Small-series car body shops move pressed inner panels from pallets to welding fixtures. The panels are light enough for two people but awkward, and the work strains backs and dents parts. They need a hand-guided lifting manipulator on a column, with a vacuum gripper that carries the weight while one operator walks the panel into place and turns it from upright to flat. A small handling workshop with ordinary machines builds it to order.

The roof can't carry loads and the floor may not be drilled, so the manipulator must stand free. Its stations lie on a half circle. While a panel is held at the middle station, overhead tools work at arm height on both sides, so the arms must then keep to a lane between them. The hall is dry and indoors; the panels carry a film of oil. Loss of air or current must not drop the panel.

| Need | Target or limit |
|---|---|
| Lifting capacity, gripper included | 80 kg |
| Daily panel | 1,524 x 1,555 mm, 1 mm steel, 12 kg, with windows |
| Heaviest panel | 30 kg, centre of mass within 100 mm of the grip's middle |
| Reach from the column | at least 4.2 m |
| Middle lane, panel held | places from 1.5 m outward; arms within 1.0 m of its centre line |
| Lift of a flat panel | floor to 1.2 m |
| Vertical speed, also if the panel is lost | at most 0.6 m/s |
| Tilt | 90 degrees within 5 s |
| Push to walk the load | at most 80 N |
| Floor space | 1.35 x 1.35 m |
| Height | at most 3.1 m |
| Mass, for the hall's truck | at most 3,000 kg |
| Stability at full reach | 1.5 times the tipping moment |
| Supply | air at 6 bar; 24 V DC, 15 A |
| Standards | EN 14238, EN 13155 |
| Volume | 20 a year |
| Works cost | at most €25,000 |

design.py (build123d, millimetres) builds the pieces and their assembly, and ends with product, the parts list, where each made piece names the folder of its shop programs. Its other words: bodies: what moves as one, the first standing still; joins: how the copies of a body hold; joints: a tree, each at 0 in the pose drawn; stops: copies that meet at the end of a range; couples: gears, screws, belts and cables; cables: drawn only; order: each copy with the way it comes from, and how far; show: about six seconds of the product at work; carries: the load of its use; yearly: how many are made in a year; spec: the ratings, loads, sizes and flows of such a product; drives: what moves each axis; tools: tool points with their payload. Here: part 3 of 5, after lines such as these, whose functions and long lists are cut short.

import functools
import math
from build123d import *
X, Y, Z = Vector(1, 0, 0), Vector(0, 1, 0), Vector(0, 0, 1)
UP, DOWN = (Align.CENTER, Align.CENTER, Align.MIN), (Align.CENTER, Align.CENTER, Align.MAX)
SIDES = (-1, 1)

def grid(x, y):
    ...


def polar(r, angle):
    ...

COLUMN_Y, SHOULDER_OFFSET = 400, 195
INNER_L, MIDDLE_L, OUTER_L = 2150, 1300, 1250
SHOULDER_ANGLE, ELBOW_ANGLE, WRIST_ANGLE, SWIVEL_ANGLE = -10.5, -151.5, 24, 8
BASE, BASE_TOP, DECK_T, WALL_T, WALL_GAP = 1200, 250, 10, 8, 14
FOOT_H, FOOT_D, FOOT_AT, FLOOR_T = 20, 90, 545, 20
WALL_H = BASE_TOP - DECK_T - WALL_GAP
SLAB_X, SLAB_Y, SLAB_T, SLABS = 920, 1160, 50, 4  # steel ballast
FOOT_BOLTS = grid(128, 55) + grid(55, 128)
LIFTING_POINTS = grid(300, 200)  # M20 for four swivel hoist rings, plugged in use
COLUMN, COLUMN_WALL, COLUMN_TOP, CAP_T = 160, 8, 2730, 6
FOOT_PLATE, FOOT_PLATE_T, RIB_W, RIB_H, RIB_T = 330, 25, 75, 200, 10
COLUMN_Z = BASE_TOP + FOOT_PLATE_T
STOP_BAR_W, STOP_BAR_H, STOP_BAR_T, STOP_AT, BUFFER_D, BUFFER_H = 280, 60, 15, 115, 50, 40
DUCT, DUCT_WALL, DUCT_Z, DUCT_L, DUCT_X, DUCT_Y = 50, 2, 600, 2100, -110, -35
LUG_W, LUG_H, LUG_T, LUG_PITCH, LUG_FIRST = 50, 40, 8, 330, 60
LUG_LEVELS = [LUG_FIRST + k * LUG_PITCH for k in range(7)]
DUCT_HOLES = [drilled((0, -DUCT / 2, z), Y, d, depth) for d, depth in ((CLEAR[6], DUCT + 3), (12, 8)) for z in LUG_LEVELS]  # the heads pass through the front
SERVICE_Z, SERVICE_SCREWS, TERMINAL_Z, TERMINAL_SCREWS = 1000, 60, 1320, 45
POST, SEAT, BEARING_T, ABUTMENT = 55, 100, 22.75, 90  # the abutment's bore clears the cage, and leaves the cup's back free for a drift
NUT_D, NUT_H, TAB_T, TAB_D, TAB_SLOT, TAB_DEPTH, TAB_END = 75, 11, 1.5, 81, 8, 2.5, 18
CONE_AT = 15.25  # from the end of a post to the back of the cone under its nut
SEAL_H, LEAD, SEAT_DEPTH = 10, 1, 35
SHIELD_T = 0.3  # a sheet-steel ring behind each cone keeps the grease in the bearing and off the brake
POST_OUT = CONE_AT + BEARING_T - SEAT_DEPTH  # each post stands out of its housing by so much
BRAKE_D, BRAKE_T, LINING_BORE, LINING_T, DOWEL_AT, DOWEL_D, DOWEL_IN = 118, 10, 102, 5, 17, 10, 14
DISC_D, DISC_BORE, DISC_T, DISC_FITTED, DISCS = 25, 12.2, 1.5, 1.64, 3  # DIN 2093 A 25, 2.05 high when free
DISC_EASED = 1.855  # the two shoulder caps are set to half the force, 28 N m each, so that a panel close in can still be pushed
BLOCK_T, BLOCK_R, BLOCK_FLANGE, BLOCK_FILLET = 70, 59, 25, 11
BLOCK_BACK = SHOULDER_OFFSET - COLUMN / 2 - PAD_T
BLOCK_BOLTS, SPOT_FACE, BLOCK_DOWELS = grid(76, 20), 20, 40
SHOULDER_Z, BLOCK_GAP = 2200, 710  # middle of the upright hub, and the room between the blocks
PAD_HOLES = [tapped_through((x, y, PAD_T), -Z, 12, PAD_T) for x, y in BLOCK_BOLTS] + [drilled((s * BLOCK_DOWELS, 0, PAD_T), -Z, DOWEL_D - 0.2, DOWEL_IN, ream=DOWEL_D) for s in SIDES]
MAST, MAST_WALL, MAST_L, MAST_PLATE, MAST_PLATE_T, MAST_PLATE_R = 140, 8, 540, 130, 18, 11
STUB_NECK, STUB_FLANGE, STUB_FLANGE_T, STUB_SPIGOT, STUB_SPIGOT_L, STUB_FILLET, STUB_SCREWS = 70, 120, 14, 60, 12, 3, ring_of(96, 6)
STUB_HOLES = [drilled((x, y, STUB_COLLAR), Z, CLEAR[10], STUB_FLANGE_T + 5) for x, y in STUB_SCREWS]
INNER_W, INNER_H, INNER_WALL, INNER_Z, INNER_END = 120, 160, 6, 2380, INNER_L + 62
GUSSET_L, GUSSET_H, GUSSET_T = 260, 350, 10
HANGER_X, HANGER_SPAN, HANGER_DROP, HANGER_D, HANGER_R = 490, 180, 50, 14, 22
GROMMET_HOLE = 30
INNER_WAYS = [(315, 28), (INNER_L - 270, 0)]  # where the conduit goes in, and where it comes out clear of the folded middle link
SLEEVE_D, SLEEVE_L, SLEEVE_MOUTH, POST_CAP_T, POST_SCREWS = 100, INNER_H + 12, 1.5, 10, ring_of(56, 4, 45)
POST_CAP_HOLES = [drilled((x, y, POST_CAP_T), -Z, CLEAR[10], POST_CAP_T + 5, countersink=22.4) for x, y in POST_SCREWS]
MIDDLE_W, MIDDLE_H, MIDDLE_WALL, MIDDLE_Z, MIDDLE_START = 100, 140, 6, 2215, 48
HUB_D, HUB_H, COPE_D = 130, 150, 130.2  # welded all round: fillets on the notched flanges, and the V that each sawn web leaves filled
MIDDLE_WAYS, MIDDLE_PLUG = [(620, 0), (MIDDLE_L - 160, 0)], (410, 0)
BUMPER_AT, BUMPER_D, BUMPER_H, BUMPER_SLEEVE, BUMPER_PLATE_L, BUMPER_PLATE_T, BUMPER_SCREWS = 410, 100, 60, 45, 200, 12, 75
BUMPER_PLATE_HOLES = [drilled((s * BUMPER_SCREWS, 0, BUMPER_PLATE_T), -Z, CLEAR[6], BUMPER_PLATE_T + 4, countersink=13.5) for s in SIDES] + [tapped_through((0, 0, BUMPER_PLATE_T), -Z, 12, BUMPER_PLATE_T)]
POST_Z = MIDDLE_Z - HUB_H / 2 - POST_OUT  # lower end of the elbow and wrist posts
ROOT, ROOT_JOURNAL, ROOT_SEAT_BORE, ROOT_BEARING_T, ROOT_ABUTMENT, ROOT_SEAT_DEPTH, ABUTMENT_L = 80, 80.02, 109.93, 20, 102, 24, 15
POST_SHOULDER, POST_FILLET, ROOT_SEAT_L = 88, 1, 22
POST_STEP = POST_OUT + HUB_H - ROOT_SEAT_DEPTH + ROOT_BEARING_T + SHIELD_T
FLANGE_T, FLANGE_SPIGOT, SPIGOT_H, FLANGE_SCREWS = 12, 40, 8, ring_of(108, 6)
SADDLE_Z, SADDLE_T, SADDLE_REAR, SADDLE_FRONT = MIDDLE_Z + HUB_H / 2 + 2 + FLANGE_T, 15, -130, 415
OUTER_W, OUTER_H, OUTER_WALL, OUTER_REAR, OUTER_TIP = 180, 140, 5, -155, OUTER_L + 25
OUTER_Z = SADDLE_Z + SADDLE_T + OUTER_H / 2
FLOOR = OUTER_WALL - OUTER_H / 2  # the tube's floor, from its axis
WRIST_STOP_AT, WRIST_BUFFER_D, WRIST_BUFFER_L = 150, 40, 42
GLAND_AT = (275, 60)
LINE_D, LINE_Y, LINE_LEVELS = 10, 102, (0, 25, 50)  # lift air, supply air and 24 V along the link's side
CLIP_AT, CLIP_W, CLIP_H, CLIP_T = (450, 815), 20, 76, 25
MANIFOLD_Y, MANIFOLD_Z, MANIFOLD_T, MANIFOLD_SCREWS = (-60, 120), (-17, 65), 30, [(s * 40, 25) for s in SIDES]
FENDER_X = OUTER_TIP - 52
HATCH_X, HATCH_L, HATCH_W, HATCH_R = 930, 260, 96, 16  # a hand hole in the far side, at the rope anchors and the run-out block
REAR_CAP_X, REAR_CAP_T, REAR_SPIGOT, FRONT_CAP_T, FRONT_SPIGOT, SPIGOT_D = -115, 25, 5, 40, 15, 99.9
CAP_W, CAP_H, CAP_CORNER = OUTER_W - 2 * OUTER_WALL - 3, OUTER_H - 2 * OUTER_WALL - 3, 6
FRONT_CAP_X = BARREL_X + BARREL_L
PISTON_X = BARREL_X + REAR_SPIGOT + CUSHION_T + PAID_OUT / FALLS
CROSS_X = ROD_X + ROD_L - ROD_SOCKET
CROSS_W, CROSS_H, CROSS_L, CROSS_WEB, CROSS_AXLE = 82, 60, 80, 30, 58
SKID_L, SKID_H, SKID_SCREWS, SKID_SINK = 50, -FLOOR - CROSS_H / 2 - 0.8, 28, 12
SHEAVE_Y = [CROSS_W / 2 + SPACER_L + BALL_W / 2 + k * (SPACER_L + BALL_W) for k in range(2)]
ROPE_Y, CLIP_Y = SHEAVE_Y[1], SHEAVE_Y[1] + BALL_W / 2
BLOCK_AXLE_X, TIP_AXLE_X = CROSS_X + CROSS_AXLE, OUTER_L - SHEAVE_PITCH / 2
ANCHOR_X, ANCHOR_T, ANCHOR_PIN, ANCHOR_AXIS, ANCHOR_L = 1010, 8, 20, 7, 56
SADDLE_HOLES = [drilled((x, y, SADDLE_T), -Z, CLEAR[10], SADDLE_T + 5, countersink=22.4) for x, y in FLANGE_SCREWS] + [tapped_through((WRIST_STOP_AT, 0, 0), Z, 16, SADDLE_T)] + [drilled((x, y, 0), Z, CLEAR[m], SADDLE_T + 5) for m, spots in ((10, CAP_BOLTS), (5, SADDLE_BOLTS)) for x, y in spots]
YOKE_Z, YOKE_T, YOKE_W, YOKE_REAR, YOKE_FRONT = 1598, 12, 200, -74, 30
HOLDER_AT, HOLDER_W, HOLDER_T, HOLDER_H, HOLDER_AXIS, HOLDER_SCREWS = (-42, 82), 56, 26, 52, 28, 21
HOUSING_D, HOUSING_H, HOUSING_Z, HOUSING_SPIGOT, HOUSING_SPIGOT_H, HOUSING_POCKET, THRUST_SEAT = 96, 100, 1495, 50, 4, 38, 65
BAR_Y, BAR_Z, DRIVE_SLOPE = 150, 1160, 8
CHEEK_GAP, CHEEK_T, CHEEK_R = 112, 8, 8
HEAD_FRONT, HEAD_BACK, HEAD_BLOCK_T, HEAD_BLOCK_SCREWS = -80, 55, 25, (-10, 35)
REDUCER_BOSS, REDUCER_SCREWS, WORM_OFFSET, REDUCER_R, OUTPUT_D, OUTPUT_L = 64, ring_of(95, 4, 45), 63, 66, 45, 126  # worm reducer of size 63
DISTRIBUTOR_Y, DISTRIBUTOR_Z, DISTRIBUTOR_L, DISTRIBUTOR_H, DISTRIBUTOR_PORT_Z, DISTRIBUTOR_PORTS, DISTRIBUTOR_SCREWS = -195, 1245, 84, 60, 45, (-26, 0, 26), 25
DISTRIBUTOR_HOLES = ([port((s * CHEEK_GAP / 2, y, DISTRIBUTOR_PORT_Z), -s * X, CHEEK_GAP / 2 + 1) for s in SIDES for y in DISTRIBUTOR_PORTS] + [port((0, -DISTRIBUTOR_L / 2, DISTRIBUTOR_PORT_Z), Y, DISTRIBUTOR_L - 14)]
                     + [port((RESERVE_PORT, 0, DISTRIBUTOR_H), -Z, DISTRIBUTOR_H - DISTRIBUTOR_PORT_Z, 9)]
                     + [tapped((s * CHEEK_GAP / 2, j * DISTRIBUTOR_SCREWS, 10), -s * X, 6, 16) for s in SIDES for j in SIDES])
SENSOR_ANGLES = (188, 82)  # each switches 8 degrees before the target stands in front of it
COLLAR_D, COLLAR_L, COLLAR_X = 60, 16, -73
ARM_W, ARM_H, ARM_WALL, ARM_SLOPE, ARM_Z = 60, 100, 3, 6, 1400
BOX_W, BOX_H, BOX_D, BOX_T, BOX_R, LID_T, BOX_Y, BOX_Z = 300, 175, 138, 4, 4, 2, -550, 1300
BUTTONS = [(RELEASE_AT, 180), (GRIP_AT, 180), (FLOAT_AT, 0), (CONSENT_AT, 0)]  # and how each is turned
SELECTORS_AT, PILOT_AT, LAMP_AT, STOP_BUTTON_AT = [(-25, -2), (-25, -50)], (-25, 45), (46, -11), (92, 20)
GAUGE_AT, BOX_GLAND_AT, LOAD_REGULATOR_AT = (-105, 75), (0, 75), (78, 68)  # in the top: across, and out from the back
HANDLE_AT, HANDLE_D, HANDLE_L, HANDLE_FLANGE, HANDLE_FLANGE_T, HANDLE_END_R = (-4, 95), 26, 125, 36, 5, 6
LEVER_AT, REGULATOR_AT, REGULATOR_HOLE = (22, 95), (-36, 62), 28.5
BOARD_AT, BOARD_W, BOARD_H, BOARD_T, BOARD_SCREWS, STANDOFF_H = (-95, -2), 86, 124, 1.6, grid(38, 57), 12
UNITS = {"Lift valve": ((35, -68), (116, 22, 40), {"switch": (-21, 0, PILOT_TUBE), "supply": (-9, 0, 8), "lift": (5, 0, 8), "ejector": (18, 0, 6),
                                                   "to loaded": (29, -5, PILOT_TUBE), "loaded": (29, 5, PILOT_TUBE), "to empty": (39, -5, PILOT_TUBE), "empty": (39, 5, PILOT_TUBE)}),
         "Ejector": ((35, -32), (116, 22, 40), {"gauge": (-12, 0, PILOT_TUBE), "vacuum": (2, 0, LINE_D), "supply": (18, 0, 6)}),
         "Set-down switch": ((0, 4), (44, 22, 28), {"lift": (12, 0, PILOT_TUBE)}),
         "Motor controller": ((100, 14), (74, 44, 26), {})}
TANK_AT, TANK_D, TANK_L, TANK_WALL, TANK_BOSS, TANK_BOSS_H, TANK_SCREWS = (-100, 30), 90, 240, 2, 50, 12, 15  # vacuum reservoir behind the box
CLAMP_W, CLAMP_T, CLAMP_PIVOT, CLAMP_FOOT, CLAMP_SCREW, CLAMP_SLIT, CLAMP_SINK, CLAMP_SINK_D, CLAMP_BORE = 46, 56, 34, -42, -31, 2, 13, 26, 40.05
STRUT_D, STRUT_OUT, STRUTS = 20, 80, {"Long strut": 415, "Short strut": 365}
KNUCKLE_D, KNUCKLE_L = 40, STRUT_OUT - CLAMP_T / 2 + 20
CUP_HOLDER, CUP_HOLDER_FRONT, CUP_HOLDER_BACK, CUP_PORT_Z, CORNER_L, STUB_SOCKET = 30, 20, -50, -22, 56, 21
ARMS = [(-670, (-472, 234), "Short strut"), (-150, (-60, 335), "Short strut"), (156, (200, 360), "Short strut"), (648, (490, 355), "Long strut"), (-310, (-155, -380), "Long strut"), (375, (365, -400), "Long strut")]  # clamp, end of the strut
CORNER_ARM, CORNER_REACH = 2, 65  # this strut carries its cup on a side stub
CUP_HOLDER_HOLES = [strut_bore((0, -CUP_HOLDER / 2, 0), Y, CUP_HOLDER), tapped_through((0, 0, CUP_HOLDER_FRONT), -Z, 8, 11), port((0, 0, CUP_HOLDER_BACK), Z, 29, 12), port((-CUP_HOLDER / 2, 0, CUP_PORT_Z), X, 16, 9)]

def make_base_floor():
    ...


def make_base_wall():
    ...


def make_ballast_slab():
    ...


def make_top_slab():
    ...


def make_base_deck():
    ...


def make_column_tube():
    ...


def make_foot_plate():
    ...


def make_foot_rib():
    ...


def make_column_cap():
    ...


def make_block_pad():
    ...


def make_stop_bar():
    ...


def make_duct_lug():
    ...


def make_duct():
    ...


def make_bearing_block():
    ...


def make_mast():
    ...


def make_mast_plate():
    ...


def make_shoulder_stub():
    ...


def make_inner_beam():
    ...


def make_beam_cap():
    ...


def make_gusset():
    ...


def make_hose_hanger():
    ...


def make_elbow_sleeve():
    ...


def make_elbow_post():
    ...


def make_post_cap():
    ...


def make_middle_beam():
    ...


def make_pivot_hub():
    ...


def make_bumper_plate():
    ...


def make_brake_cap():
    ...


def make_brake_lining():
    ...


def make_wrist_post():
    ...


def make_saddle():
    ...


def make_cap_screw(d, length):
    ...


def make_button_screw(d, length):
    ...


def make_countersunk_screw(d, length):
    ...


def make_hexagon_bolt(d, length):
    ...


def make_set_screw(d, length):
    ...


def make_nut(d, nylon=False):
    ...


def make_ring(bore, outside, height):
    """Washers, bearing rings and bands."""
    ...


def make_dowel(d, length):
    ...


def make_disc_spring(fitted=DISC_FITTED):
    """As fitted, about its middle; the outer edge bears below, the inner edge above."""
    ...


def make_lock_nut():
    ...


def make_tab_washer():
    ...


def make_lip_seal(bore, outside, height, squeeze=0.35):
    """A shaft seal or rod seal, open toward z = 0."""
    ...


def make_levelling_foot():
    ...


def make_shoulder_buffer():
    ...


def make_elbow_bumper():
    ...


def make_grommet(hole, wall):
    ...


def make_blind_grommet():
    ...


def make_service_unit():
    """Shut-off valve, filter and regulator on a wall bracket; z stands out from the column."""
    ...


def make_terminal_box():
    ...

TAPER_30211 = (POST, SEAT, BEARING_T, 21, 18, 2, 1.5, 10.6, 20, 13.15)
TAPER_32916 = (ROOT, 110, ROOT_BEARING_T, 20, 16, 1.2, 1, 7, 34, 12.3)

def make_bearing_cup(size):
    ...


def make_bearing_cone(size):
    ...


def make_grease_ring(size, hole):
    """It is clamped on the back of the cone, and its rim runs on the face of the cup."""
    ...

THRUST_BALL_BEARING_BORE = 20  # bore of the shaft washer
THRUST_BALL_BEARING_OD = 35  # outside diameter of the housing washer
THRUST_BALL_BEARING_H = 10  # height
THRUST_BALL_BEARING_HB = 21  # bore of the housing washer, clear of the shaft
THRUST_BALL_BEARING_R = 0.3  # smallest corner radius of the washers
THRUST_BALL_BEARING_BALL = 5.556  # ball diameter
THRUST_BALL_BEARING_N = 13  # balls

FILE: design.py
def thrust_ball_bearing_helper(bore, outside):
    with BuildPart() as washer:
        Cylinder(outside / 2, (THRUST_BALL_BEARING_H - 0.55 * THRUST_BALL_BEARING_BALL) / 2, align=(Align.CENTER, Align.CENTER, Align.MIN))
        Cylinder(bore / 2, THRUST_BALL_BEARING_H, mode=Mode.SUBTRACT)
        fillet(washer.edges().filter_by(GeomType.CIRCLE).group_by(Axis.Z)[0], THRUST_BALL_BEARING_R)
        with Locations((0, 0, THRUST_BALL_BEARING_H / 2 + 0.02 * THRUST_BALL_BEARING_BALL - 0.02)):
            Torus((THRUST_BALL_BEARING_BORE + THRUST_BALL_BEARING_OD) / 4, 0.52 * THRUST_BALL_BEARING_BALL, mode=Mode.SUBTRACT)  # the groove that the balls run in
    return washer.part


def make_thrust_ball_bearing_housing_washer():
    return thrust_ball_bearing_helper(THRUST_BALL_BEARING_HB, THRUST_BALL_BEARING_OD)


def make_thrust_ball_bearing_balls():
    with BuildPart() as balls:
        Cylinder((THRUST_BALL_BEARING_BORE + THRUST_BALL_BEARING_OD) / 4 + 0.58 * THRUST_BALL_BEARING_BALL, 0.35 * THRUST_BALL_BEARING_BALL)  # the cage
        Cylinder((THRUST_BALL_BEARING_BORE + THRUST_BALL_BEARING_OD) / 4 - 0.58 * THRUST_BALL_BEARING_BALL, THRUST_BALL_BEARING_H, mode=Mode.SUBTRACT)
        with PolarLocations((THRUST_BALL_BEARING_BORE + THRUST_BALL_BEARING_OD) / 4, THRUST_BALL_BEARING_N):
            Sphere(THRUST_BALL_BEARING_BALL / 2)
    return Pos(0, 0, THRUST_BALL_BEARING_H / 2) * balls.part


def make_thrust_ball_bearing_shaft_washer():
    return Location((0, 0, THRUST_BALL_BEARING_H), (180, 0, 0)) * thrust_ball_bearing_helper(THRUST_BALL_BEARING_BORE, THRUST_BALL_BEARING_OD - 0.2)


INDUSTRIAL_PUSH_BUTTON_BEZEL = 29.5  # bezel diameter
INDUSTRIAL_PUSH_BUTTON_BEZEL_H = 11  # bezel height
INDUSTRIAL_PUSH_BUTTON_THREAD = 22  # barrel thread, major diameter
INDUSTRIAL_PUSH_BUTTON_BUTTON = 22.5  # button diameter
INDUSTRIAL_PUSH_BUTTON_RAISE = 0  # button's top above the bezel
INDUSTRIAL_PUSH_BUTTON_TRAVEL = 4  # button travel
INDUSTRIAL_PUSH_BUTTON_PANEL = 2  # panel thickness for which the nut is drawn
INDUSTRIAL_PUSH_BUTTON_BLOCKS = [-10]  # x of each contact block's middle
INDUSTRIAL_PUSH_BUTTON_BLOCK_L = 40  # contact block length, along y
INDUSTRIAL_PUSH_BUTTON_DEPTH = 52  # depth behind the panel's front


def make_industrial_push_button_barrel():
    with BuildPart() as barrel:
        with Locations((0, 0, INDUSTRIAL_PUSH_BUTTON_BEZEL_H / 2)):
            Cylinder(INDUSTRIAL_PUSH_BUTTON_BEZEL / 2, INDUSTRIAL_PUSH_BUTTON_BEZEL_H)
        chamfer(barrel.edges().sort_by(Axis.Z)[-1], 2.2)
        with Locations((0, 0, -9)):
            Cylinder(INDUSTRIAL_PUSH_BUTTON_THREAD / 2, 18)
        with Locations((0, 0, 1)):
            Cylinder(INDUSTRIAL_PUSH_BUTTON_BUTTON / 2 + 0.15, 20, align=(Align.CENTER, Align.CENTER, Align.MIN), mode=Mode.SUBTRACT)
        with Locations((0, INDUSTRIAL_PUSH_BUTTON_THREAD / 2, -0.8)):
            Box(3, 2.4, 1.6)  # key for the notch in the panel
    return barrel.part


def make_industrial_push_button_button():
    with BuildPart() as button:
        with Locations((0, 0, 1.2 + INDUSTRIAL_PUSH_BUTTON_TRAVEL)):
            Cylinder(INDUSTRIAL_PUSH_BUTTON_BUTTON / 2, INDUSTRIAL_PUSH_BUTTON_BEZEL_H + INDUSTRIAL_PUSH_BUTTON_RAISE - 1.2 - INDUSTRIAL_PUSH_BUTTON_TRAVEL, align=(Align.CENTER, Align.CENTER, Align.MIN))
        fillet(button.edges().sort_by(Axis.Z)[-1], 0.8)
    return button.part


def make_industrial_push_button_nut():
    with BuildPart() as nut:
        with BuildSketch(Plane.XY.offset(-INDUSTRIAL_PUSH_BUTTON_PANEL)):
            Circle(14)
            with PolarLocations(14, 12):
                Circle(1, mode=Mode.SUBTRACT)  # grips for the ring spanner
            Circle(INDUSTRIAL_PUSH_BUTTON_THREAD / 2 + 0.05, mode=Mode.SUBTRACT)
        extrude(amount=-5)
    return nut.part


def make_industrial_push_button_blocks():
    with BuildPart() as blocks:
        with BuildSketch(Plane.XY.offset(-14)):
            RectangleRounded(30, INDUSTRIAL_PUSH_BUTTON_BLOCK_L, 2)  # collar that clips on the barrel
        extrude(amount=-10)
        with Locations((0, 0, -14)):
            Cylinder(INDUSTRIAL_PUSH_BUTTON_THREAD / 2 + 0.05, 8, mode=Mode.SUBTRACT)
        with Locations(*[(x, 0, -12 - INDUSTRIAL_PUSH_BUTTON_DEPTH / 2) for x in INDUSTRIAL_PUSH_BUTTON_BLOCKS]):
            Box(9.6, INDUSTRIAL_PUSH_BUTTON_BLOCK_L - 2, INDUSTRIAL_PUSH_BUTTON_DEPTH - 24)
        with Locations(*[(x, s * (INDUSTRIAL_PUSH_BUTTON_BLOCK_L / 2 - 6), -INDUSTRIAL_PUSH_BUTTON_DEPTH) for x in INDUSTRIAL_PUSH_BUTTON_BLOCKS for s in (-1, 1)]):
            Cylinder(3.3, 8, mode=Mode.SUBTRACT)  # terminal screws
        with Locations(*[(x, s * (INDUSTRIAL_PUSH_BUTTON_BLOCK_L / 2 - 6), -INDUSTRIAL_PUSH_BUTTON_DEPTH + 3) for x in INDUSTRIAL_PUSH_BUTTON_BLOCKS for s in (-1, 1)]):
            Cylinder(2.8, 2.4)
            Box(6, 0.8, 1.2, align=(Align.CENTER, Align.CENTER, Align.MAX), mode=Mode.SUBTRACT)
    return blocks.part


SELECTOR_SWITCH_REACH = 14  # handle's length from the axis to its pointer end
SELECTOR_SWITCH_BEZEL = 30  # bezel diameter
SELECTOR_SWITCH_RIM = 9  # bezel height above the panel
SELECTOR_SWITCH_FACE = 23  # diameter of the turning part in the bezel
SELECTOR_SWITCH_TALL = 25  # highest point above the panel
SELECTOR_SWITCH_DRAWN = 0
SELECTOR_SWITCH_PANEL = 2  # panel thickness that the nut is drawn for
SELECTOR_SWITCH_BLOCKS = 2  # contact blocks: one in the middle, or two left and right of it
SELECTOR_SWITCH_DEPTH = 45  # depth behind the panel's front, without wires


def make_selector_switch_head():
    with BuildPart() as head:
        with Locations((0, 0, SELECTOR_SWITCH_RIM / 2)):
            Cylinder(SELECTOR_SWITCH_BEZEL / 2, SELECTOR_SWITCH_RIM)
        chamfer(head.edges().group_by(Axis.Z)[-1], 1.5)
        with Locations((0, 0, -8)):
            Cylinder(11, 16)  # M22 barrel through the panel
        with Locations((0, 11.5, -0.4 * SELECTOR_SWITCH_PANEL)):
            Box(3, 2.4, 0.8 * SELECTOR_SWITCH_PANEL)  # lug that sits in the hole's notch
        with Locations((0, 0, SELECTOR_SWITCH_RIM / 2 + 1)):
            Cylinder(SELECTOR_SWITCH_FACE / 2 + 0.15, SELECTOR_SWITCH_RIM - 2, mode=Mode.SUBTRACT)  # pocket for the turning part
        with Locations((0, 0, -9)):
            Cylinder(8, 14, mode=Mode.SUBTRACT)
        with Locations((0, 9.5, -14)):
            Box(3.1, 4, 4, mode=Mode.SUBTRACT)  # keyway for the carrier
    return head.part


def make_selector_switch_nut():
    with BuildPart() as nut:
        with Locations((0, 0, -SELECTOR_SWITCH_PANEL - 2.5)):
            Cylinder(14.3, 5)
            Cylinder(11, 5, mode=Mode.SUBTRACT)
            with PolarLocations(14.6, 12):
                Cylinder(1.2, 5, mode=Mode.SUBTRACT)  # grips for the ring spanner
    return nut.part


def make_selector_switch_handle():
    with BuildPart() as handle:
        with Locations((0, 0, SELECTOR_SWITCH_RIM / 2 + 1.25)):
            Cylinder(SELECTOR_SWITCH_FACE / 2, SELECTOR_SWITCH_RIM - 1.5)
        with BuildSketch(Plane.XY.offset(SELECTOR_SWITCH_RIM + 0.3)):
            with Locations((0, (SELECTOR_SWITCH_REACH - 13) / 2)):
                RectangleRounded(8, SELECTOR_SWITCH_REACH + 13, 3.5)
        extrude(amount=SELECTOR_SWITCH_TALL - SELECTOR_SWITCH_RIM - 0.3, taper=3)
        fillet(handle.edges().group_by(Axis.Z)[-1], 0.8)
        with Locations((0, SELECTOR_SWITCH_REACH / 2 + 1, SELECTOR_SWITCH_TALL)):
            Box(1.6, SELECTOR_SWITCH_REACH - 5, 1, mode=Mode.SUBTRACT)  # white pointer line
    return handle.part.rotate(Axis.Z, SELECTOR_SWITCH_DRAWN)


def make_selector_switch_contacts():
    deep = SELECTOR_SWITCH_DEPTH - 20
    with BuildPart() as block:
        with Locations((0, 0, -16)):
            Box(30, 34, 8)  # carrier, clamped on the barrel
        with Locations((0, 0, -14)):
            Cylinder(11.05, 4, mode=Mode.SUBTRACT)
            with Locations((0, 10, 0)):
                Box(3, 4, 4)
        with Locations((0, 0, -20 - deep / 2)):
            with GridLocations(20, 1, SELECTOR_SWITCH_BLOCKS, 1):  # three places, 10 apart; of two blocks the middle stays free
                Box(9.8, 40, deep)
        with Locations((0, 0, -SELECTOR_SWITCH_DEPTH)):
            with GridLocations(20, 30, SELECTOR_SWITCH_BLOCKS, 2):
                Cylinder(3.3, 8, mode=Mode.SUBTRACT)
        with Locations((0, 0, -SELECTOR_SWITCH_DEPTH + 3)):
            with GridLocations(20, 30, SELECTOR_SWITCH_BLOCKS, 2):
                Cylinder(2.9, 2)  # terminal screws
                with Locations((0, 0, -1)):
                    Box(5, 0.8, 1.2, mode=Mode.SUBTRACT)
        with Locations((0, 0, -SELECTOR_SWITCH_DEPTH + 8)):
            with GridLocations(20, 40, SELECTOR_SWITCH_BLOCKS, 2):
                Box(5, 8, 4, mode=Mode.SUBTRACT)  # wire entries
    return block.part


EMERGENCY_STOP_D = 22  # threaded body in the hole
EMERGENCY_STOP_COLLAR = 29.5  # collar diameter
EMERGENCY_STOP_COLLAR_H = 11  # collar height
EMERGENCY_STOP_HEAD = 30  # mushroom head diameter
EMERGENCY_STOP_HEAD_H = 19  # head height
EMERGENCY_STOP_RISE = 39  # head's top above the panel, without a key
EMERGENCY_STOP_TRAVEL = 5  # travel to the latch
EMERGENCY_STOP_KEY_D = 0  # lock barrel in the head, 0 for twist release
EMERGENCY_STOP_PANEL = 2  # panel thickness that it is drawn for
EMERGENCY_STOP_MAX_PANEL = 5  # thickest panel
EMERGENCY_STOP_NUT = 29  # fixing ring diameter
EMERGENCY_STOP_NUT_H = 6  # fixing ring height
EMERGENCY_STOP_DEEP = 47  # depth behind the panel's front, without solder tabs
EMERGENCY_STOP_BLOCK_W = 10  # width of one contact block
EMERGENCY_STOP_BLOCK_L = 38  # length of the contact blocks
EMERGENCY_STOP_BLOCKS = 2  # contact blocks side by side
EMERGENCY_STOP_SCREW = 5.5  # head of a terminal screw, turned from behind (0: solder tabs)
EMERGENCY_STOP_TERM_W = 0  # solder tab's width (0: screw terminals)
EMERGENCY_STOP_TERM_T = 0  # solder tab's thickness
EMERGENCY_STOP_TERM_L = 0  # solder tab's length


def make_emergency_stop_body():
    with BuildPart() as body:
        Cylinder(EMERGENCY_STOP_COLLAR / 2, EMERGENCY_STOP_COLLAR_H, align=(Align.CENTER, Align.CENTER, Align.MIN))
        fillet(body.edges().group_by(Axis.Z)[-1], 1.2)
        Cylinder(EMERGENCY_STOP_D / 2, EMERGENCY_STOP_MAX_PANEL + EMERGENCY_STOP_NUT_H + 2, rotation=(180, 0, 0), align=(Align.CENTER, Align.CENTER, Align.MIN))
        with Locations((0, 0, EMERGENCY_STOP_COLLAR_H)):
            Cylinder(0.41 * EMERGENCY_STOP_D + 0.15, 2 * EMERGENCY_STOP_TRAVEL + 2, mode=Mode.SUBTRACT)  # the head's stem slides here
    return body.part


def make_emergency_stop_head():
    with BuildPart() as head:
        with Locations((0, 0, EMERGENCY_STOP_RISE - EMERGENCY_STOP_HEAD_H / 2)):
            Cylinder(EMERGENCY_STOP_HEAD / 2, EMERGENCY_STOP_HEAD_H)
        fillet(head.edges().group_by(Axis.Z)[-1], 0.5 * EMERGENCY_STOP_HEAD_H)
        fillet(head.edges().group_by(Axis.Z)[0], 1.5)
        with Locations((0, 0, EMERGENCY_STOP_COLLAR_H - 0.8)):
            Cylinder(0.41 * EMERGENCY_STOP_D, EMERGENCY_STOP_RISE - EMERGENCY_STOP_COLLAR_H - 2, align=(Align.CENTER, Align.CENTER, Align.MIN))
        if EMERGENCY_STOP_KEY_D:
            with Locations((0, 0, EMERGENCY_STOP_RISE - 1)):
                Cylinder(EMERGENCY_STOP_KEY_D / 2, 5, align=(Align.CENTER, Align.CENTER, Align.MIN))
            with Locations((0, 0, EMERGENCY_STOP_RISE + 4)):
                Box(2, 0.55 * EMERGENCY_STOP_KEY_D, 6, mode=Mode.SUBTRACT)  # keyway
        else:
            with BuildSketch(Plane.XY.offset(EMERGENCY_STOP_RISE)):  # arrows that show the way to turn
                for a in (0, 120, 240):
                    SlotArc(CenterArc((0, 0), 0.19 * EMERGENCY_STOP_HEAD, a, 60), 0.035 * EMERGENCY_STOP_HEAD)
                    with Locations(Location((0.19 * EMERGENCY_STOP_HEAD * math.cos(math.radians(a)), 0.19 * EMERGENCY_STOP_HEAD * math.sin(math.radians(a)), 0), (0, 0, a + 30))):
                        RegularPolygon(0.07 * EMERGENCY_STOP_HEAD, 3)
            extrude(amount=-0.7, mode=Mode.SUBTRACT)
    return head.part


def make_emergency_stop_nut():
    with BuildPart() as nut:
        with Locations((0, 0, -EMERGENCY_STOP_PANEL - EMERGENCY_STOP_NUT_H / 2)):
            Cylinder(EMERGENCY_STOP_NUT / 2, EMERGENCY_STOP_NUT_H)
            with PolarLocations(EMERGENCY_STOP_NUT / 2, 12):
                Cylinder(0.05 * EMERGENCY_STOP_NUT, EMERGENCY_STOP_NUT_H, mode=Mode.SUBTRACT)
            Cylinder(EMERGENCY_STOP_D / 2, EMERGENCY_STOP_NUT_H, mode=Mode.SUBTRACT)
    return nut.part


def make_emergency_stop_contacts():
    top = -EMERGENCY_STOP_MAX_PANEL - EMERGENCY_STOP_NUT_H - 2
    with BuildPart() as contacts:
        with Locations((0, 0, top - 3)):
            Box(EMERGENCY_STOP_COLLAR, EMERGENCY_STOP_COLLAR, 6)  # coupling on the body's end
        fillet(contacts.edges().filter_by(Axis.Z), 2)
        with Locations((0, 0, (top - 6 - EMERGENCY_STOP_DEEP) / 2)):
            with GridLocations(EMERGENCY_STOP_BLOCK_W, 0, EMERGENCY_STOP_BLOCKS, 1):
                Box(EMERGENCY_STOP_BLOCK_W - 0.3, EMERGENCY_STOP_BLOCK_L, EMERGENCY_STOP_DEEP + top - 6)
        if EMERGENCY_STOP_SCREW:
            with GridLocations(EMERGENCY_STOP_BLOCK_W, EMERGENCY_STOP_BLOCK_L, EMERGENCY_STOP_BLOCKS, 2):
                with Locations((0, 0, 8 - EMERGENCY_STOP_DEEP)):
                    Box(4.5, 12, 4.5, mode=Mode.SUBTRACT)  # the wire goes in at the block's end
            with GridLocations(EMERGENCY_STOP_BLOCK_W, EMERGENCY_STOP_BLOCK_L - 10, EMERGENCY_STOP_BLOCKS, 2):
                with Locations((0, 0, -EMERGENCY_STOP_DEEP)):
                    Cylinder(EMERGENCY_STOP_SCREW / 2 + 0.5, 6, mode=Mode.SUBTRACT)
                with Locations((0, 0, 2.2 - EMERGENCY_STOP_DEEP)):
                    Cylinder(EMERGENCY_STOP_SCREW / 2, 2.4)  # terminal screw, sunk
                with Locations((0, 0, 1 - EMERGENCY_STOP_DEEP)):
                    Box(EMERGENCY_STOP_SCREW, 1, 1.6, mode=Mode.SUBTRACT)
        else:
            with Locations((0, 0, -EMERGENCY_STOP_DEEP - EMERGENCY_STOP_TERM_L / 2)):
                with GridLocations(EMERGENCY_STOP_BLOCK_W, EMERGENCY_STOP_BLOCK_L - 1.6 * EMERGENCY_STOP_TERM_W, EMERGENCY_STOP_BLOCKS, 2):
                    Box(EMERGENCY_STOP_TERM_W, EMERGENCY_STOP_TERM_T, EMERGENCY_STOP_TERM_L)
    return contacts.part


SIGNAL_LAMP_D = 22  # body's thread
SIGNAL_LAMP_HEAD = 29  # collar diameter
SIGNAL_LAMP_FRONT = 12  # height in front of the panel
SIGNAL_LAMP_DEPTH = 42  # depth behind the panel's front face
SIGNAL_LAMP_SEAL = [28]  # outside diameter of the rubber ring under the collar, 1 mm thick, on sealed sizes
SIGNAL_LAMP_NUT = 29  # nut diameter
SIGNAL_LAMP_NUTH = 5  # nut thickness
SIGNAL_LAMP_PANEL = 2  # panel thickness that the nut is drawn for
SIGNAL_LAMP_SCREW = 6.5  # terminal screw's head


def make_signal_lamp_body():
    with BuildPart() as body:
        Cylinder(SIGNAL_LAMP_HEAD / 2, 0.25 * SIGNAL_LAMP_FRONT, align=(Align.CENTER, Align.CENTER, Align.MIN))
        Cylinder(SIGNAL_LAMP_D / 2, SIGNAL_LAMP_DEPTH, align=(Align.CENTER, Align.CENTER, Align.MAX))
        for ring in SIGNAL_LAMP_SEAL:  # the rubber ring, drawn with the body
            with BuildSketch():
                Circle(SIGNAL_LAMP_HEAD / 2 + 1)
                Circle(ring / 2, mode=Mode.SUBTRACT)
            extrude(amount=1, mode=Mode.SUBTRACT)
        with Locations((-SIGNAL_LAMP_D / 2 - 1, 0, -SIGNAL_LAMP_DEPTH), (SIGNAL_LAMP_D / 2 + 1, 0, -SIGNAL_LAMP_DEPTH)):  # a bay for each terminal, with a wall between
            Box(SIGNAL_LAMP_D, 0.62 * SIGNAL_LAMP_D, 9, align=(Align.CENTER, Align.CENTER, Align.MIN), mode=Mode.SUBTRACT)
    return body.part


def make_signal_lamp_lens():
    with BuildPart() as lens:
        with Locations((0, 0, 0.25 * SIGNAL_LAMP_FRONT)):
            Cylinder(SIGNAL_LAMP_HEAD / 2 - 1, 0.75 * SIGNAL_LAMP_FRONT, align=(Align.CENTER, Align.CENTER, Align.MIN))
        fillet(lens.edges().group_by(Axis.Z)[-1], 0.3 * SIGNAL_LAMP_FRONT)
    return lens.part


def make_signal_lamp_nut():
    with BuildPart() as nut:
        with Locations((0, 0, -SIGNAL_LAMP_PANEL)):
            Cylinder(SIGNAL_LAMP_NUT / 2, SIGNAL_LAMP_NUTH, align=(Align.CENTER, Align.CENTER, Align.MAX))
            Cylinder(SIGNAL_LAMP_D / 2 + 0.05, SIGNAL_LAMP_NUTH, align=(Align.CENTER, Align.CENTER, Align.MAX), mode=Mode.SUBTRACT)
        with Locations((0, 0, -SIGNAL_LAMP_PANEL - SIGNAL_LAMP_NUTH / 2)):
            with PolarLocations(SIGNAL_LAMP_NUT / 2 + 0.5, 12):  # finger grips
                Cylinder(1.5, SIGNAL_LAMP_NUTH, mode=Mode.SUBTRACT)
    return nut.part


def make_signal_lamp_terminals():
    with BuildPart() as screws:
        with Locations((-SIGNAL_LAMP_D / 4 - 0.5, 0, 9 - SIGNAL_LAMP_DEPTH), (SIGNAL_LAMP_D / 4 + 0.5, 0, 9 - SIGNAL_LAMP_DEPTH)):
            Box(SIGNAL_LAMP_SCREW, 0.55 * SIGNAL_LAMP_D, 1, align=(Align.CENTER, Align.CENTER, Align.MAX))  # clamping plate
            Cylinder(SIGNAL_LAMP_SCREW / 2, 4, align=(Align.CENTER, Align.CENTER, Align.MAX))
        with Locations((-SIGNAL_LAMP_D / 4 - 0.5, 0, 5 - SIGNAL_LAMP_DEPTH), (SIGNAL_LAMP_D / 4 + 0.5, 0, 5 - SIGNAL_LAMP_DEPTH)):
            Box(SIGNAL_LAMP_SCREW, 0.8, 2.4, mode=Mode.SUBTRACT)
    return screws.part


PILOT_LAMP_D = 12  # barrel's thread
PILOT_LAMP_HEAD = 14  # bezel diameter
PILOT_LAMP_HEADH = 2  # bezel height
PILOT_LAMP_LENS = 8  # lens diameter
PILOT_LAMP_DOME = 1.5  # lens stands above the bezel by
PILOT_LAMP_BARREL = 24  # barrel length behind the bezel
PILOT_LAMP_AF = 15  # nut across flats
PILOT_LAMP_NUT = 2.5  # nut thickness
PILOT_LAMP_PANEL = 2  # panel thickness that the nut is drawn for
PILOT_LAMP_WIRE = 1.5  # lead diameter, over the insulation


def make_pilot_lamp_bezel():
    with BuildPart() as bezel:
        Cylinder(PILOT_LAMP_HEAD / 2, PILOT_LAMP_HEADH, align=(Align.CENTER, Align.CENTER, Align.MIN))
        chamfer(bezel.edges().group_by(Axis.Z)[-1], 0.35 * PILOT_LAMP_HEADH)
        Cylinder(PILOT_LAMP_D / 2, PILOT_LAMP_BARREL, align=(Align.CENTER, Align.CENTER, Align.MAX))
        chamfer(bezel.edges().group_by(Axis.Z)[0], 0.4)
        with Locations((0, 0, PILOT_LAMP_HEADH)):
            Cylinder(PILOT_LAMP_LENS / 2, PILOT_LAMP_HEADH + 2, align=(Align.CENTER, Align.CENTER, Align.MAX), mode=Mode.SUBTRACT)
    return bezel.part


def make_pilot_lamp_lens():
    with BuildPart() as lens:
        with Locations((0, 0, -2)):
            Cylinder(PILOT_LAMP_LENS / 2 - 0.03, PILOT_LAMP_HEADH + PILOT_LAMP_DOME + 2, align=(Align.CENTER, Align.CENTER, Align.MIN))
        fillet(lens.edges().group_by(Axis.Z)[-1], 0.95 * PILOT_LAMP_DOME)
    return lens.part


def make_pilot_lamp_nut():
    with BuildPart() as nut:
        with BuildSketch(Plane.XY.offset(-PILOT_LAMP_PANEL - PILOT_LAMP_NUT)):
            RegularPolygon(PILOT_LAMP_AF / 2, 6, major_radius=False)
            Circle(PILOT_LAMP_D / 2 + 0.03, mode=Mode.SUBTRACT)
        extrude(amount=PILOT_LAMP_NUT)
    return nut.part


def make_pilot_lamp_leads():
    with BuildPart() as leads:
        with Locations((-PILOT_LAMP_D / 5, 0, -PILOT_LAMP_BARREL), (PILOT_LAMP_D / 5, 0, -PILOT_LAMP_BARREL)):
            Cylinder(PILOT_LAMP_WIRE / 2, 15, align=(Align.CENTER, Align.CENTER, Align.MAX))
    return leads.part


BACK_ENTRY_GAUGE_D = 62  # outside diameter of the case
BACK_ENTRY_GAUGE_DEPTH = 27.5  # depth of the case
BACK_ENTRY_GAUGE_TD = 13.16  # thread diameter
BACK_ENTRY_GAUGE_PITCH = 1.337  # thread pitch
BACK_ENTRY_GAUGE_TL = 13  # length of the stud with its tip
BACK_ENTRY_GAUGE_TIP = 2  # length of the tip that centres the washer
BACK_ENTRY_GAUGE_TIPD = 5  # diameter of the tip
BACK_ENTRY_GAUGE_SW = 14  # across the spanner flats
BACK_ENTRY_GAUGE_NECK = 8  # from the thread's shoulder to the back of the case
BACK_ENTRY_GAUGE_REST = -135  # pointer at zero, anticlockwise from the top


def make_back_entry_gauge_stem():
    down, up = (Align.CENTER, Align.CENTER, Align.MAX), (Align.CENTER, Align.CENTER, Align.MIN)
    with BuildPart() as stem:
        Box(BACK_ENTRY_GAUGE_SW, BACK_ENTRY_GAUGE_SW, BACK_ENTRY_GAUGE_NECK, align=up)  # the spanner flats
        Cylinder(BACK_ENTRY_GAUGE_TD / 2, BACK_ENTRY_GAUGE_TL - BACK_ENTRY_GAUGE_TIP, align=down)
        chamfer(stem.edges().group_by(Axis.Z)[0], BACK_ENTRY_GAUGE_PITCH / 2)
        Cylinder(BACK_ENTRY_GAUGE_TIPD / 2, BACK_ENTRY_GAUGE_TL, align=down)
        Cylinder(BACK_ENTRY_GAUGE_TIPD / 4, BACK_ENTRY_GAUGE_TL + 2, align=down, mode=Mode.SUBTRACT)
    return stem.part


def make_back_entry_gauge_case():
    up = (Align.CENTER, Align.CENTER, Align.MIN)
    with BuildPart() as case:
        with Locations((0, 0, BACK_ENTRY_GAUGE_NECK)):
            Cylinder(BACK_ENTRY_GAUGE_D / 2 - 1, BACK_ENTRY_GAUGE_DEPTH, align=up)
        fillet(case.edges().group_by(Axis.Z)[0], 2)
        with Locations((0, 0, BACK_ENTRY_GAUGE_NECK + BACK_ENTRY_GAUGE_DEPTH - 6)):
            Cylinder(BACK_ENTRY_GAUGE_D / 2, 6, align=up)  # the ring that holds the window
        fillet(case.edges().group_by(Axis.Z)[-1], 0.9)
        with Locations((0, 0, BACK_ENTRY_GAUGE_NECK + BACK_ENTRY_GAUGE_DEPTH - 5)):
            Cylinder(BACK_ENTRY_GAUGE_D / 2 - 2.5, 5, align=up, mode=Mode.SUBTRACT)
    return case.part


def make_back_entry_gauge_dial():
    with BuildPart() as dial:
        with BuildSketch(Plane.XY.offset(BACK_ENTRY_GAUGE_NECK + BACK_ENTRY_GAUGE_DEPTH - 5)):
            Circle(BACK_ENTRY_GAUGE_D / 2 - 2.6)
            with PolarLocations(BACK_ENTRY_GAUGE_D * 0.385, 51, -45, 270, endpoint=True):
                Rectangle(BACK_ENTRY_GAUGE_D * 0.03, BACK_ENTRY_GAUGE_D * 0.005, mode=Mode.SUBTRACT)
            with PolarLocations(BACK_ENTRY_GAUGE_D * 0.37, 11, -45, 270, endpoint=True):
                Rectangle(BACK_ENTRY_GAUGE_D * 0.06, BACK_ENTRY_GAUGE_D * 0.012, mode=Mode.SUBTRACT)
        extrude(amount=0.5)
    return dial.part


def make_back_entry_gauge_pointer():
    with BuildPart() as pointer:
        with BuildSketch(Plane.XY.offset(BACK_ENTRY_GAUGE_NECK + BACK_ENTRY_GAUGE_DEPTH - 4.3)):
            Circle(BACK_ENTRY_GAUGE_D * 0.05)
            with Locations(Location((0, 0, 0), (0, 0, BACK_ENTRY_GAUGE_REST))):
                Polygon((-BACK_ENTRY_GAUGE_D * 0.025, -BACK_ENTRY_GAUGE_D * 0.13), (BACK_ENTRY_GAUGE_D * 0.025, -BACK_ENTRY_GAUGE_D * 0.13), (BACK_ENTRY_GAUGE_D * 0.004, BACK_ENTRY_GAUGE_D * 0.36), (-BACK_ENTRY_GAUGE_D * 0.004, BACK_ENTRY_GAUGE_D * 0.36), align=None)
        extrude(amount=0.5)
    return pointer.part


def make_spring_pin(d, length):
    """ISO 8752, as fitted."""
    wall = 0.19 * d
    with BuildPart() as pin:
        Cylinder(d / 2, length, align=DOWN)
        chamfer(pin.edges().filter_by(GeomType.CIRCLE), wall / 2)
        Hole(d / 2 - wall)
        Box(0.12 * d, d, length, align=(Align.CENTER, Align.MAX, Align.MAX), mode=Mode.SUBTRACT)
    return pin.part


# ======== Frames of the links, as the manipulator stands
WORLD = Location()
POLE = Pos(0, COLUMN_Y)
SHOULDER = Pos(0, COLUMN_Y - SHOULDER_OFFSET)
INNER = SHOULDER * Rot(0, 0, SHOULDER_ANGLE)
MIDDLE = INNER * Pos(INNER_L, 0) * Rot(0, 0, ELBOW_ANGLE)
OUTER = MIDDLE * Pos(MIDDLE_L, 0) * Rot(0, 0, WRIST_ANGLE)
TUBE = OUTER * Pos(0, 0, OUTER_Z)
YOKE = OUTER * Pos(OUTER_L, 0, YOKE_Z)
HEAD = OUTER * Pos(OUTER_L, 0) * Rot(0, 0, 90 + SWIVEL_ANGLE)
BAR = HEAD * Pos(0, BAR_Y, BAR_Z)
DRIVE = BAR * Rot(DRIVE_SLOPE, 0, 0)
UPRIGHT, FLIP = Rot(90, 0, 0), Rot(180, 0, 0)
WORM = DRIVE * UPRIGHT * Pos(0, WORM_OFFSET)
FRAME = BAR * UPRIGHT
BOX = HEAD * Pos(0, BOX_Y, BOX_Z) * UPRIGHT
LID = BOX * Pos(0, 0, BOX_D + LID_T)
BOARD = BOX * Pos(*BOARD_AT, BOX_T + STANDOFF_H)


def facing(at, z, x=None):
    """A place whose z points that way."""
    return Plane(at, x_dir=x, z_dir=z).location


def along_x(x, y=0, z=0):
    return facing((x, y, z), X, Y)


def placed(piece, places):
    return [place * piece for place in places]


def heads(frame, holes, lift=0):
    """The places of the screws in these holes."""
    return [frame * facing(h["at"], -Vector(h["along"])) * Pos(0, 0, lift) for h in holes]


def spread(frame, spots, z=0, turn=Location()):
    return [frame * Pos(x, y, z) * turn for x, y in spots]


BLOCK_LEVELS = [SHOULDER_Z + s * (BLOCK_GAP + BLOCK_T) / 2 for s in SIDES]
ENDS = [Rot(0, 180, 0), Location()]  # the lower and the upper end of the mast
BLOCKS = [SHOULDER * Pos(0, 0, SHOULDER_Z) * end * Pos(0, 0, BLOCK_GAP / 2) for end in ENDS]
MAST_ENDS = [INNER * Pos(0, 0, SHOULDER_Z) * end for end in ENDS]
POSTS = [end * Pos(0, 0, BLOCK_GAP / 2 + BLOCK_T + POST_OUT) * FLIP for end in MAST_ENDS] + [INNER * Pos(INNER_L, 0, POST_Z), OUTER * Pos(0, 0, POST_Z)]  # threaded ends: shoulder twice, elbow, wrist
BEARINGS = [post * Pos(0, 0, CONE_AT + BEARING_T) * FLIP for post in POSTS]
ROOT_BEARINGS = [post * Pos(0, 0, POST_STEP - SHIELD_T - ROOT_BEARING_T) for post in POSTS[2:]]
POST_CAP = INNER * Pos(INNER_L, 0, INNER_Z + SLEEVE_L / 2)
HUBS = [MIDDLE * Pos(x, 0, MIDDLE_Z - HUB_H / 2) for x in (0, MIDDLE_L)]
BRAKES = [post * Pos(0, 0, POST_OUT) * FLIP for post in POSTS]  # on the housing's face, with z outward
BRAKE_BACKS = [brake * Pos(0, 0, LINING_T + BRAKE_T) for brake in BRAKES]
COLUMN_FACE = COLUMN_Y - COLUMN / 2
PADS = [Pos(0, COLUMN_FACE, z) * UPRIGHT for z in BLOCK_LEVELS]
DUCT_PLACE = POLE * Pos(DUCT_X, DUCT_Y, DUCT_Z)
SERVICE, TERMINAL = (POLE * along_x(COLUMN / 2, 0, z) for z in (SERVICE_Z, TERMINAL_Z))
BUFFERS = [Pos(s * STOP_AT, COLUMN_FACE - STOP_BAR_T, INNER_Z) * UPRIGHT for s in SIDES]
BUMPER = MIDDLE * Pos(BUMPER_AT, 0, MIDDLE_Z + MIDDLE_H / 2)
SADDLE = OUTER * Pos(0, 0, SADDLE_Z)
WRIST_STOP = SADDLE * Pos(WRIST_STOP_AT, 0) * FLIP
TIP = TUBE * along_x(OUTER_TIP)
HATCH = TUBE * facing((HATCH_X, -OUTER_W / 2, 0), -Y, X)
FENDERS = [TUBE * facing((FENDER_X, -OUTER_W / 2, 0), -Y, X), TUBE * facing((OUTER_TIP, MANIFOLD_Y[1], LINE_LEVELS[1]), Y, X)]
FRONT = TUBE * along_x(FRONT_CAP_X)
PISTON = TUBE * along_x(PISTON_X)
CROSS = TUBE * along_x(CROSS_X)
SKID = TUBE * facing((CROSS_X + SKID_L / 2, 0, -CROSS_H / 2), -Z, Y)
SKID_SEATS = spread(SKID, [(s * SKID_SCREWS, 0) for s in SIDES], SKID_H - SKID_SINK)
AXLES = [TUBE * facing((x, 0, 0), Y, X) for x in (BLOCK_AXLE_X, TIP_AXLE_X)]
AXLE_HALVES = [axle * half for axle in AXLES for half in (FLIP, Location())]
SHEAVES = [half * Pos(0, 0, y) for half in AXLE_HALVES for y in SHEAVE_Y]
CLIPS = [TUBE * facing((x, OUTER_W / 2, LINE_LEVELS[1]), Y, -X) for x in CLIP_AT]
ANCHORS = spread(TUBE, [(ANCHOR_X, s * SHEAVE_Y[0]) for s in SIDES], FLOOR)
GUIDES = spread(TUBE, [(OUTER_L, s * ROPE_Y) for s in SIDES], FLOOR)
ELBOW_FITTINGS = [TIP * Pos(LINE_Y, z, MANIFOLD_T) * Rot(0, 0, 135) for z in LINE_LEVELS[:2]]
CYLINDER_PORT = TUBE * facing((FRONT_CAP_X + FRONT_CAP_T / 2, CAP_W / 2, 0), Y, X)
HOLDER = YOKE * facing((HOLDER_AT[0], HOLDER_AT[1] - HOLDER_T / 2, YOKE_T + HOLDER_AXIS), Y, -X)
ROPE_ENDS = spread(YOKE, [(0, s * ROPE_Y) for s in SIDES], YOKE_T)
THRUST = HEAD * Pos(0, 0, HOUSING_Z + THRUST_SEAT) * FLIP
DISTRIBUTOR = HEAD * Pos(0, DISTRIBUTOR_Y, DISTRIBUTOR_Z)
VACUUM_PORTS = heads(DISTRIBUTOR, DISTRIBUTOR_HOLES[:7])
ARM = HEAD * Pos(0, HEAD_FRONT, ARM_Z) * Rot(90 + ARM_SLOPE, 0, 0)
CHEEK_FACE = CHEEK_GAP / 2 + CHEEK_T
SENSORS = [BAR * facing((-CHEEK_FACE, 0, 0), -X, (0, *polar(1, angle))) for angle in SENSOR_ANGLES]
SHAFT = BAR * along_x(0)
COLLAR = BAR * along_x(COLLAR_X - COLLAR_L / 2)
PUSH_BUTTONS = [LID * Pos(at) * Rot(0, 0, turn) for at, turn in BUTTONS]
SELECTORS = spread(LID, SELECTORS_AT)
STOP_BUTTON, GRIP_LAMP, PILOT_LAMP = spread(LID, [STOP_BUTTON_AT, LAMP_AT, PILOT_AT])
GAUGE, BOX_GLAND = (BOX * facing((x, BOX_H / 2, z), Y, X) for x, z in (GAUGE_AT, BOX_GLAND_AT))
HANDLES = [BOX * facing((s * BOX_W / 2, *HANDLE_AT), s * X, -s * Z) for s in SIDES]
LEVER, REGULATOR = (BOX * facing((BOX_W / 2, *at), X, -Z) for at in (LEVER_AT, REGULATOR_AT))
REGULATORS = [REGULATOR, BOX * facing((LOAD_REGULATOR_AT[0], BOX_H / 2, LOAD_REGULATOR_AT[1]), Y, -Z)]  # for the empty and the loaded gripper
UNIT_PLACES = {name: BOX * Pos(*at, BOX_T) for name, (at, _, _) in UNITS.items()}
TANK = BOX * Pos(TANK_AT) * FLIP
RESERVE_PORTS = heads(DISTRIBUTOR, DISTRIBUTOR_HOLES[7:8]) + [TANK * Pos(0, 0, TANK_L)]
INSIDE = Pos(0, 0, -BOX_T) * FLIP  # behind the sheet of the box
GLANDS = [TERMINAL * Pos(0, 0, 70), SADDLE * Pos(GLAND_AT) * FLIP, HOLDER * Pos(0, 0, HOLDER_T), BOX_GLAND]


def strut_turn(x, end):
    """How a strut is turned from upright, so that it points from its clamp to its end."""
    side = math.copysign(1, end[1])
    return Rot(0, 0, -math.degrees(math.atan((end[0] - x) / (end[1] - side * CLAMP_PIVOT))))


CLAMPS = [FRAME * Pos(x, 0) * Rot(0, 0, 0 if end[1] > 0 else 180) for x, end, _ in ARMS]
KNUCKLES = [FRAME * Pos(x, math.copysign(CLAMP_PIVOT, end[1]), -CLAMP_T / 2 - KNUCKLE_L) * strut_turn(x, end) for x, end, _ in ARMS]
STRUT_ENDS = [FRAME * Pos(*end, -STRUT_OUT) * strut_turn(x, end) for x, end, _ in ARMS]

STRUT_PLACES = [place * Rot(math.copysign(90, end[1]), 0, 0) * Pos(0, 0, -CUP_HOLDER / 2) for place, (_, end, _) in zip(STRUT_ENDS, ARMS)]
CORNER = STRUT_ENDS[CORNER_ARM]
CUP_HOLDERS = [CORNER * Pos(CORNER_REACH, 0) * Rot(0, 0, 90) if k == CORNER_ARM else end for k, end in enumerate(STRUT_ENDS)]
CUPS = [holder * Pos(0, 0, CUP_HOLDER_BACK) for holder in CUP_HOLDERS]
CUP_PORTS = [heads(holder, CUP_HOLDER_HOLES[3:])[0] for holder in CUP_HOLDERS]

if __name__ == "__main__":
    assembly = Compound(children=[
        Pos(0, 0, FOOT_H) * make_base_floor(),  # Base floor-1
        *placed(make_base_wall(), [Rot(0, 0, 90 * k) * Pos(-WALL_T / 2, WALL_T - BASE / 2, WALL_GAP + WALL_H / 2) * UPRIGHT for k in range(4)]),  # Base wall
        *placed(make_ballast_slab(), [Pos(0, 0, FOOT_H + FLOOR_T + k * SLAB_T) for k in range(SLABS - 1)]),  # Ballast slab
        Pos(0, 0, BASE_TOP - DECK_T - SLAB_T) * make_top_slab(),  # Top slab-1
        Pos(0, 0, BASE_TOP - DECK_T) * make_base_deck(),  # Base deck-1
        *placed(make_set_screw(20, 20), spread(WORLD, LIFTING_POINTS, BASE_TOP)),  # Lifting plug
        *placed(make_levelling_foot(), spread(WORLD, grid(FOOT_AT, FOOT_AT))),  # Levelling foot
        POLE * Pos(0, 0, BASE_TOP) * make_foot_plate(),  # Foot plate-1
        POLE * Pos(0, 0, COLUMN_Z) * make_column_tube(),  # Column tube-1
        *placed(make_foot_rib(), [POLE * Rot(0, 0, 90 * k) * Pos(COLUMN / 2, RIB_T / 2, COLUMN_Z) * UPRIGHT for k in range(4)]),  # Foot rib
        POLE * Pos(0, 0, COLUMN_TOP - CAP_T) * make_column_cap(),  # Column cap-1
        *placed(make_block_pad(), PADS),  # Block pad
        *placed(make_dowel(DOWEL_D, 24), [dowel for pad in PADS for dowel in heads(pad, PAD_HOLES[4:], 1.5 - DOWEL_IN)]),  # Block dowel
        Pos(0, COLUMN_FACE, INNER_Z) * UPRIGHT * make_stop_bar(),  # Stop bar-1
        *placed(make_duct_lug(), [POLE * Pos(-COLUMN / 2, DUCT_Y + DUCT / 2 + LUG_T, DUCT_Z + z) * UPRIGHT for z in LUG_LEVELS]),  # Duct lug
        *placed(make_ring(21, 37, 3), spread(POLE, FOOT_BOLTS, COLUMN_Z)),  # Foot washer
        *placed(make_hexagon_bolt(20, 70), spread(POLE, FOOT_BOLTS, COLUMN_Z + 3)),  # Foot bolt
        DUCT_PLACE * make_duct(),  # Duct-1
        *placed(make_button_screw(6, 10), heads(DUCT_PLACE, DUCT_HOLES[:len(LUG_LEVELS)], DUCT_WALL - DUCT)),  # Duct screw
        SERVICE * make_service_unit(),  # Air service unit-1
        TERMINAL * make_terminal_box(),  # Terminal box-1
        *placed(make_button_screw(6, 12), [unit * Pos(s * x, 0, z) for unit, x, z in ((SERVICE, SERVICE_SCREWS, 3), (TERMINAL, TERMINAL_SCREWS, 4)) for s in SIDES]),  # Bracket screw
        *placed(make_shoulder_buffer(), BUFFERS),  # Shoulder buffer
        *placed(make_nut(10, True), [buffer * Pos(0, 0, -STOP_BAR_T) * FLIP for buffer in BUFFERS]),  # Buffer nut
        *placed(make_bearing_block(), BLOCKS),  # Bearing block
        *placed(make_cap_screw(12, 40), [block * Pos(x, BLOCK_BACK - BLOCK_FLANGE, BLOCK_T / 2 + z) * UPRIGHT for block in BLOCKS for x, z in BLOCK_BOLTS]),  # Block screw
        *placed(make_bearing_cup(TAPER_30211), BEARINGS),  # Bearing cup
        *placed(make_bearing_cone(TAPER_30211), BEARINGS),  # Bearing cone
        *placed(make_grease_ring(TAPER_30211, POST + 0.2), BEARINGS),  # Grease ring
        *placed(make_bearing_cup(TAPER_32916), ROOT_BEARINGS),  # Root bearing cup
        *placed(make_bearing_cone(TAPER_32916), ROOT_BEARINGS),  # Root bearing cone
        *placed(make_grease_ring(TAPER_32916, ROOT + 2 * POST_FILLET), ROOT_BEARINGS),  # Root grease ring
        *placed(make_tab_washer(), [post * Pos(0, 0, CONE_AT - SHIELD_T - TAB_T) for post in POSTS]),  # Tab washer
        *placed(make_lock_nut(), [post * Pos(0, 0, CONE_AT - SHIELD_T - TAB_T - NUT_H) for post in POSTS]),  # Lock nut
        *placed(make_lip_seal(STUB_NECK, ABUTMENT, SEAL_H), [block * Pos(0, 0, LEAD + SEAL_H) * FLIP for block in BLOCKS]),  # Block seal
        *placed(make_dowel(DOWEL_D, 24), [post * Pos(0, s * DOWEL_AT, DOWEL_IN - 0.5) * FLIP for post in POSTS for s in SIDES]),  # Brake dowel
        *placed(make_brake_lining(), BRAKES),  # Brake lining
        *placed(make_brake_cap(), [brake * Pos(0, 0, LINING_T) for brake in BRAKES]),  # Brake cap
        *placed(make_disc_spring(DISC_EASED), [back * Pos(0, 0, (k + 0.5) * DISC_EASED) * Rot(180 * k, 0, 0) for back in BRAKE_BACKS[:2] for k in range(DISCS)]),  # Shoulder disc spring
        *placed(make_disc_spring(), [back * Pos(0, 0, (k + 0.5) * DISC_FITTED) * Rot(180 * k, 0, 0) for back in BRAKE_BACKS[2:] for k in range(DISCS)]),  # Disc spring
        *placed(make_hexagon_bolt(12, 35), [back * Pos(0, 0, DISCS * fitted) for back, fitted in zip(BRAKE_BACKS, 2 * [DISC_EASED] + 2 * [DISC_FITTED])]),  # Brake screw
        INNER * Pos(0, 0, SHOULDER_Z - MAST_L / 2) * make_mast(),  # Mast-1
        *placed(make_mast_plate(), [end * Pos(0, 0, MAST_L / 2) for end in MAST_ENDS]),  # Mast plate
        *placed(make_shoulder_stub(), POSTS[:2]),  # Shoulder stub
        *placed(make_cap_screw(10, 30), [screw for post in POSTS[:2] for screw in heads(post, STUB_HOLES)]),  # Stub screw
        INNER * Pos(0, 0, INNER_Z) * make_inner_beam(),  # Inner beam-1
        INNER * along_x(INNER_END, 0, INNER_Z) * make_beam_cap(),  # Beam cap-1
        INNER * Pos(MAST / 2, GUSSET_T / 2, INNER_Z - INNER_H / 2) * UPRIGHT * make_gusset(),  # Gusset-1
        INNER * Pos(HANGER_X, 0, INNER_Z - INNER_H / 2) * make_hose_hanger(),  # Hose hanger-1
        INNER * Pos(INNER_L, 0, INNER_Z - SLEEVE_L / 2) * make_elbow_sleeve(),  # Elbow sleeve-1
        POSTS[2] * make_elbow_post(),  # Elbow post-1
        POST_CAP * make_post_cap(),  # Post cap-1
        *placed(make_countersunk_screw(10, 30), heads(POST_CAP, POST_CAP_HOLES)),  # Post screw
        *placed(make_grommet(GROMMET_HOLE, INNER_WALL), spread(INNER, INNER_WAYS, INNER_Z - INNER_H / 2) + spread(MIDDLE, MIDDLE_WAYS, MIDDLE_Z - MIDDLE_H / 2)),  # Grommet
        MIDDLE * Pos(0, 0, MIDDLE_Z) * make_middle_beam(),  # Middle beam-1
        MIDDLE * Pos(*MIDDLE_PLUG, MIDDLE_Z - MIDDLE_H / 2) * make_blind_grommet(),  # Blind grommet-1
        *placed(make_pivot_hub(), HUBS),  # Pivot hub
        BUMPER * make_bumper_plate(),  # Bumper plate-1
        *placed(make_countersunk_screw(6, 20), heads(BUMPER, BUMPER_PLATE_HOLES[:2])),  # Bumper plate screw
        BUMPER * Pos(0, 0, BUMPER_PLATE_T) * make_elbow_bumper(),  # Elbow bumper-1
        BUMPER * Pos(0, 0, BUMPER_PLATE_T + BUMPER_SLEEVE) * make_ring(13, 24, 2.5),  # Bumper washer-1
        BUMPER * Pos(0, 0, BUMPER_PLATE_T + BUMPER_SLEEVE + 2.5) * make_cap_screw(12, 60),  # Bumper screw-1
        POSTS[3] * make_wrist_post(),  # Wrist post-1
        SADDLE * make_saddle(),  # Saddle-1
        *placed(make_countersunk_screw(10, 25), heads(SADDLE, SADDLE_HOLES[:len(FLANGE_SCREWS)])),  # Flange screw
        WRIST_STOP * make_ring(16.5, WRIST_BUFFER_D, WRIST_BUFFER_L),  # Wrist buffer-1
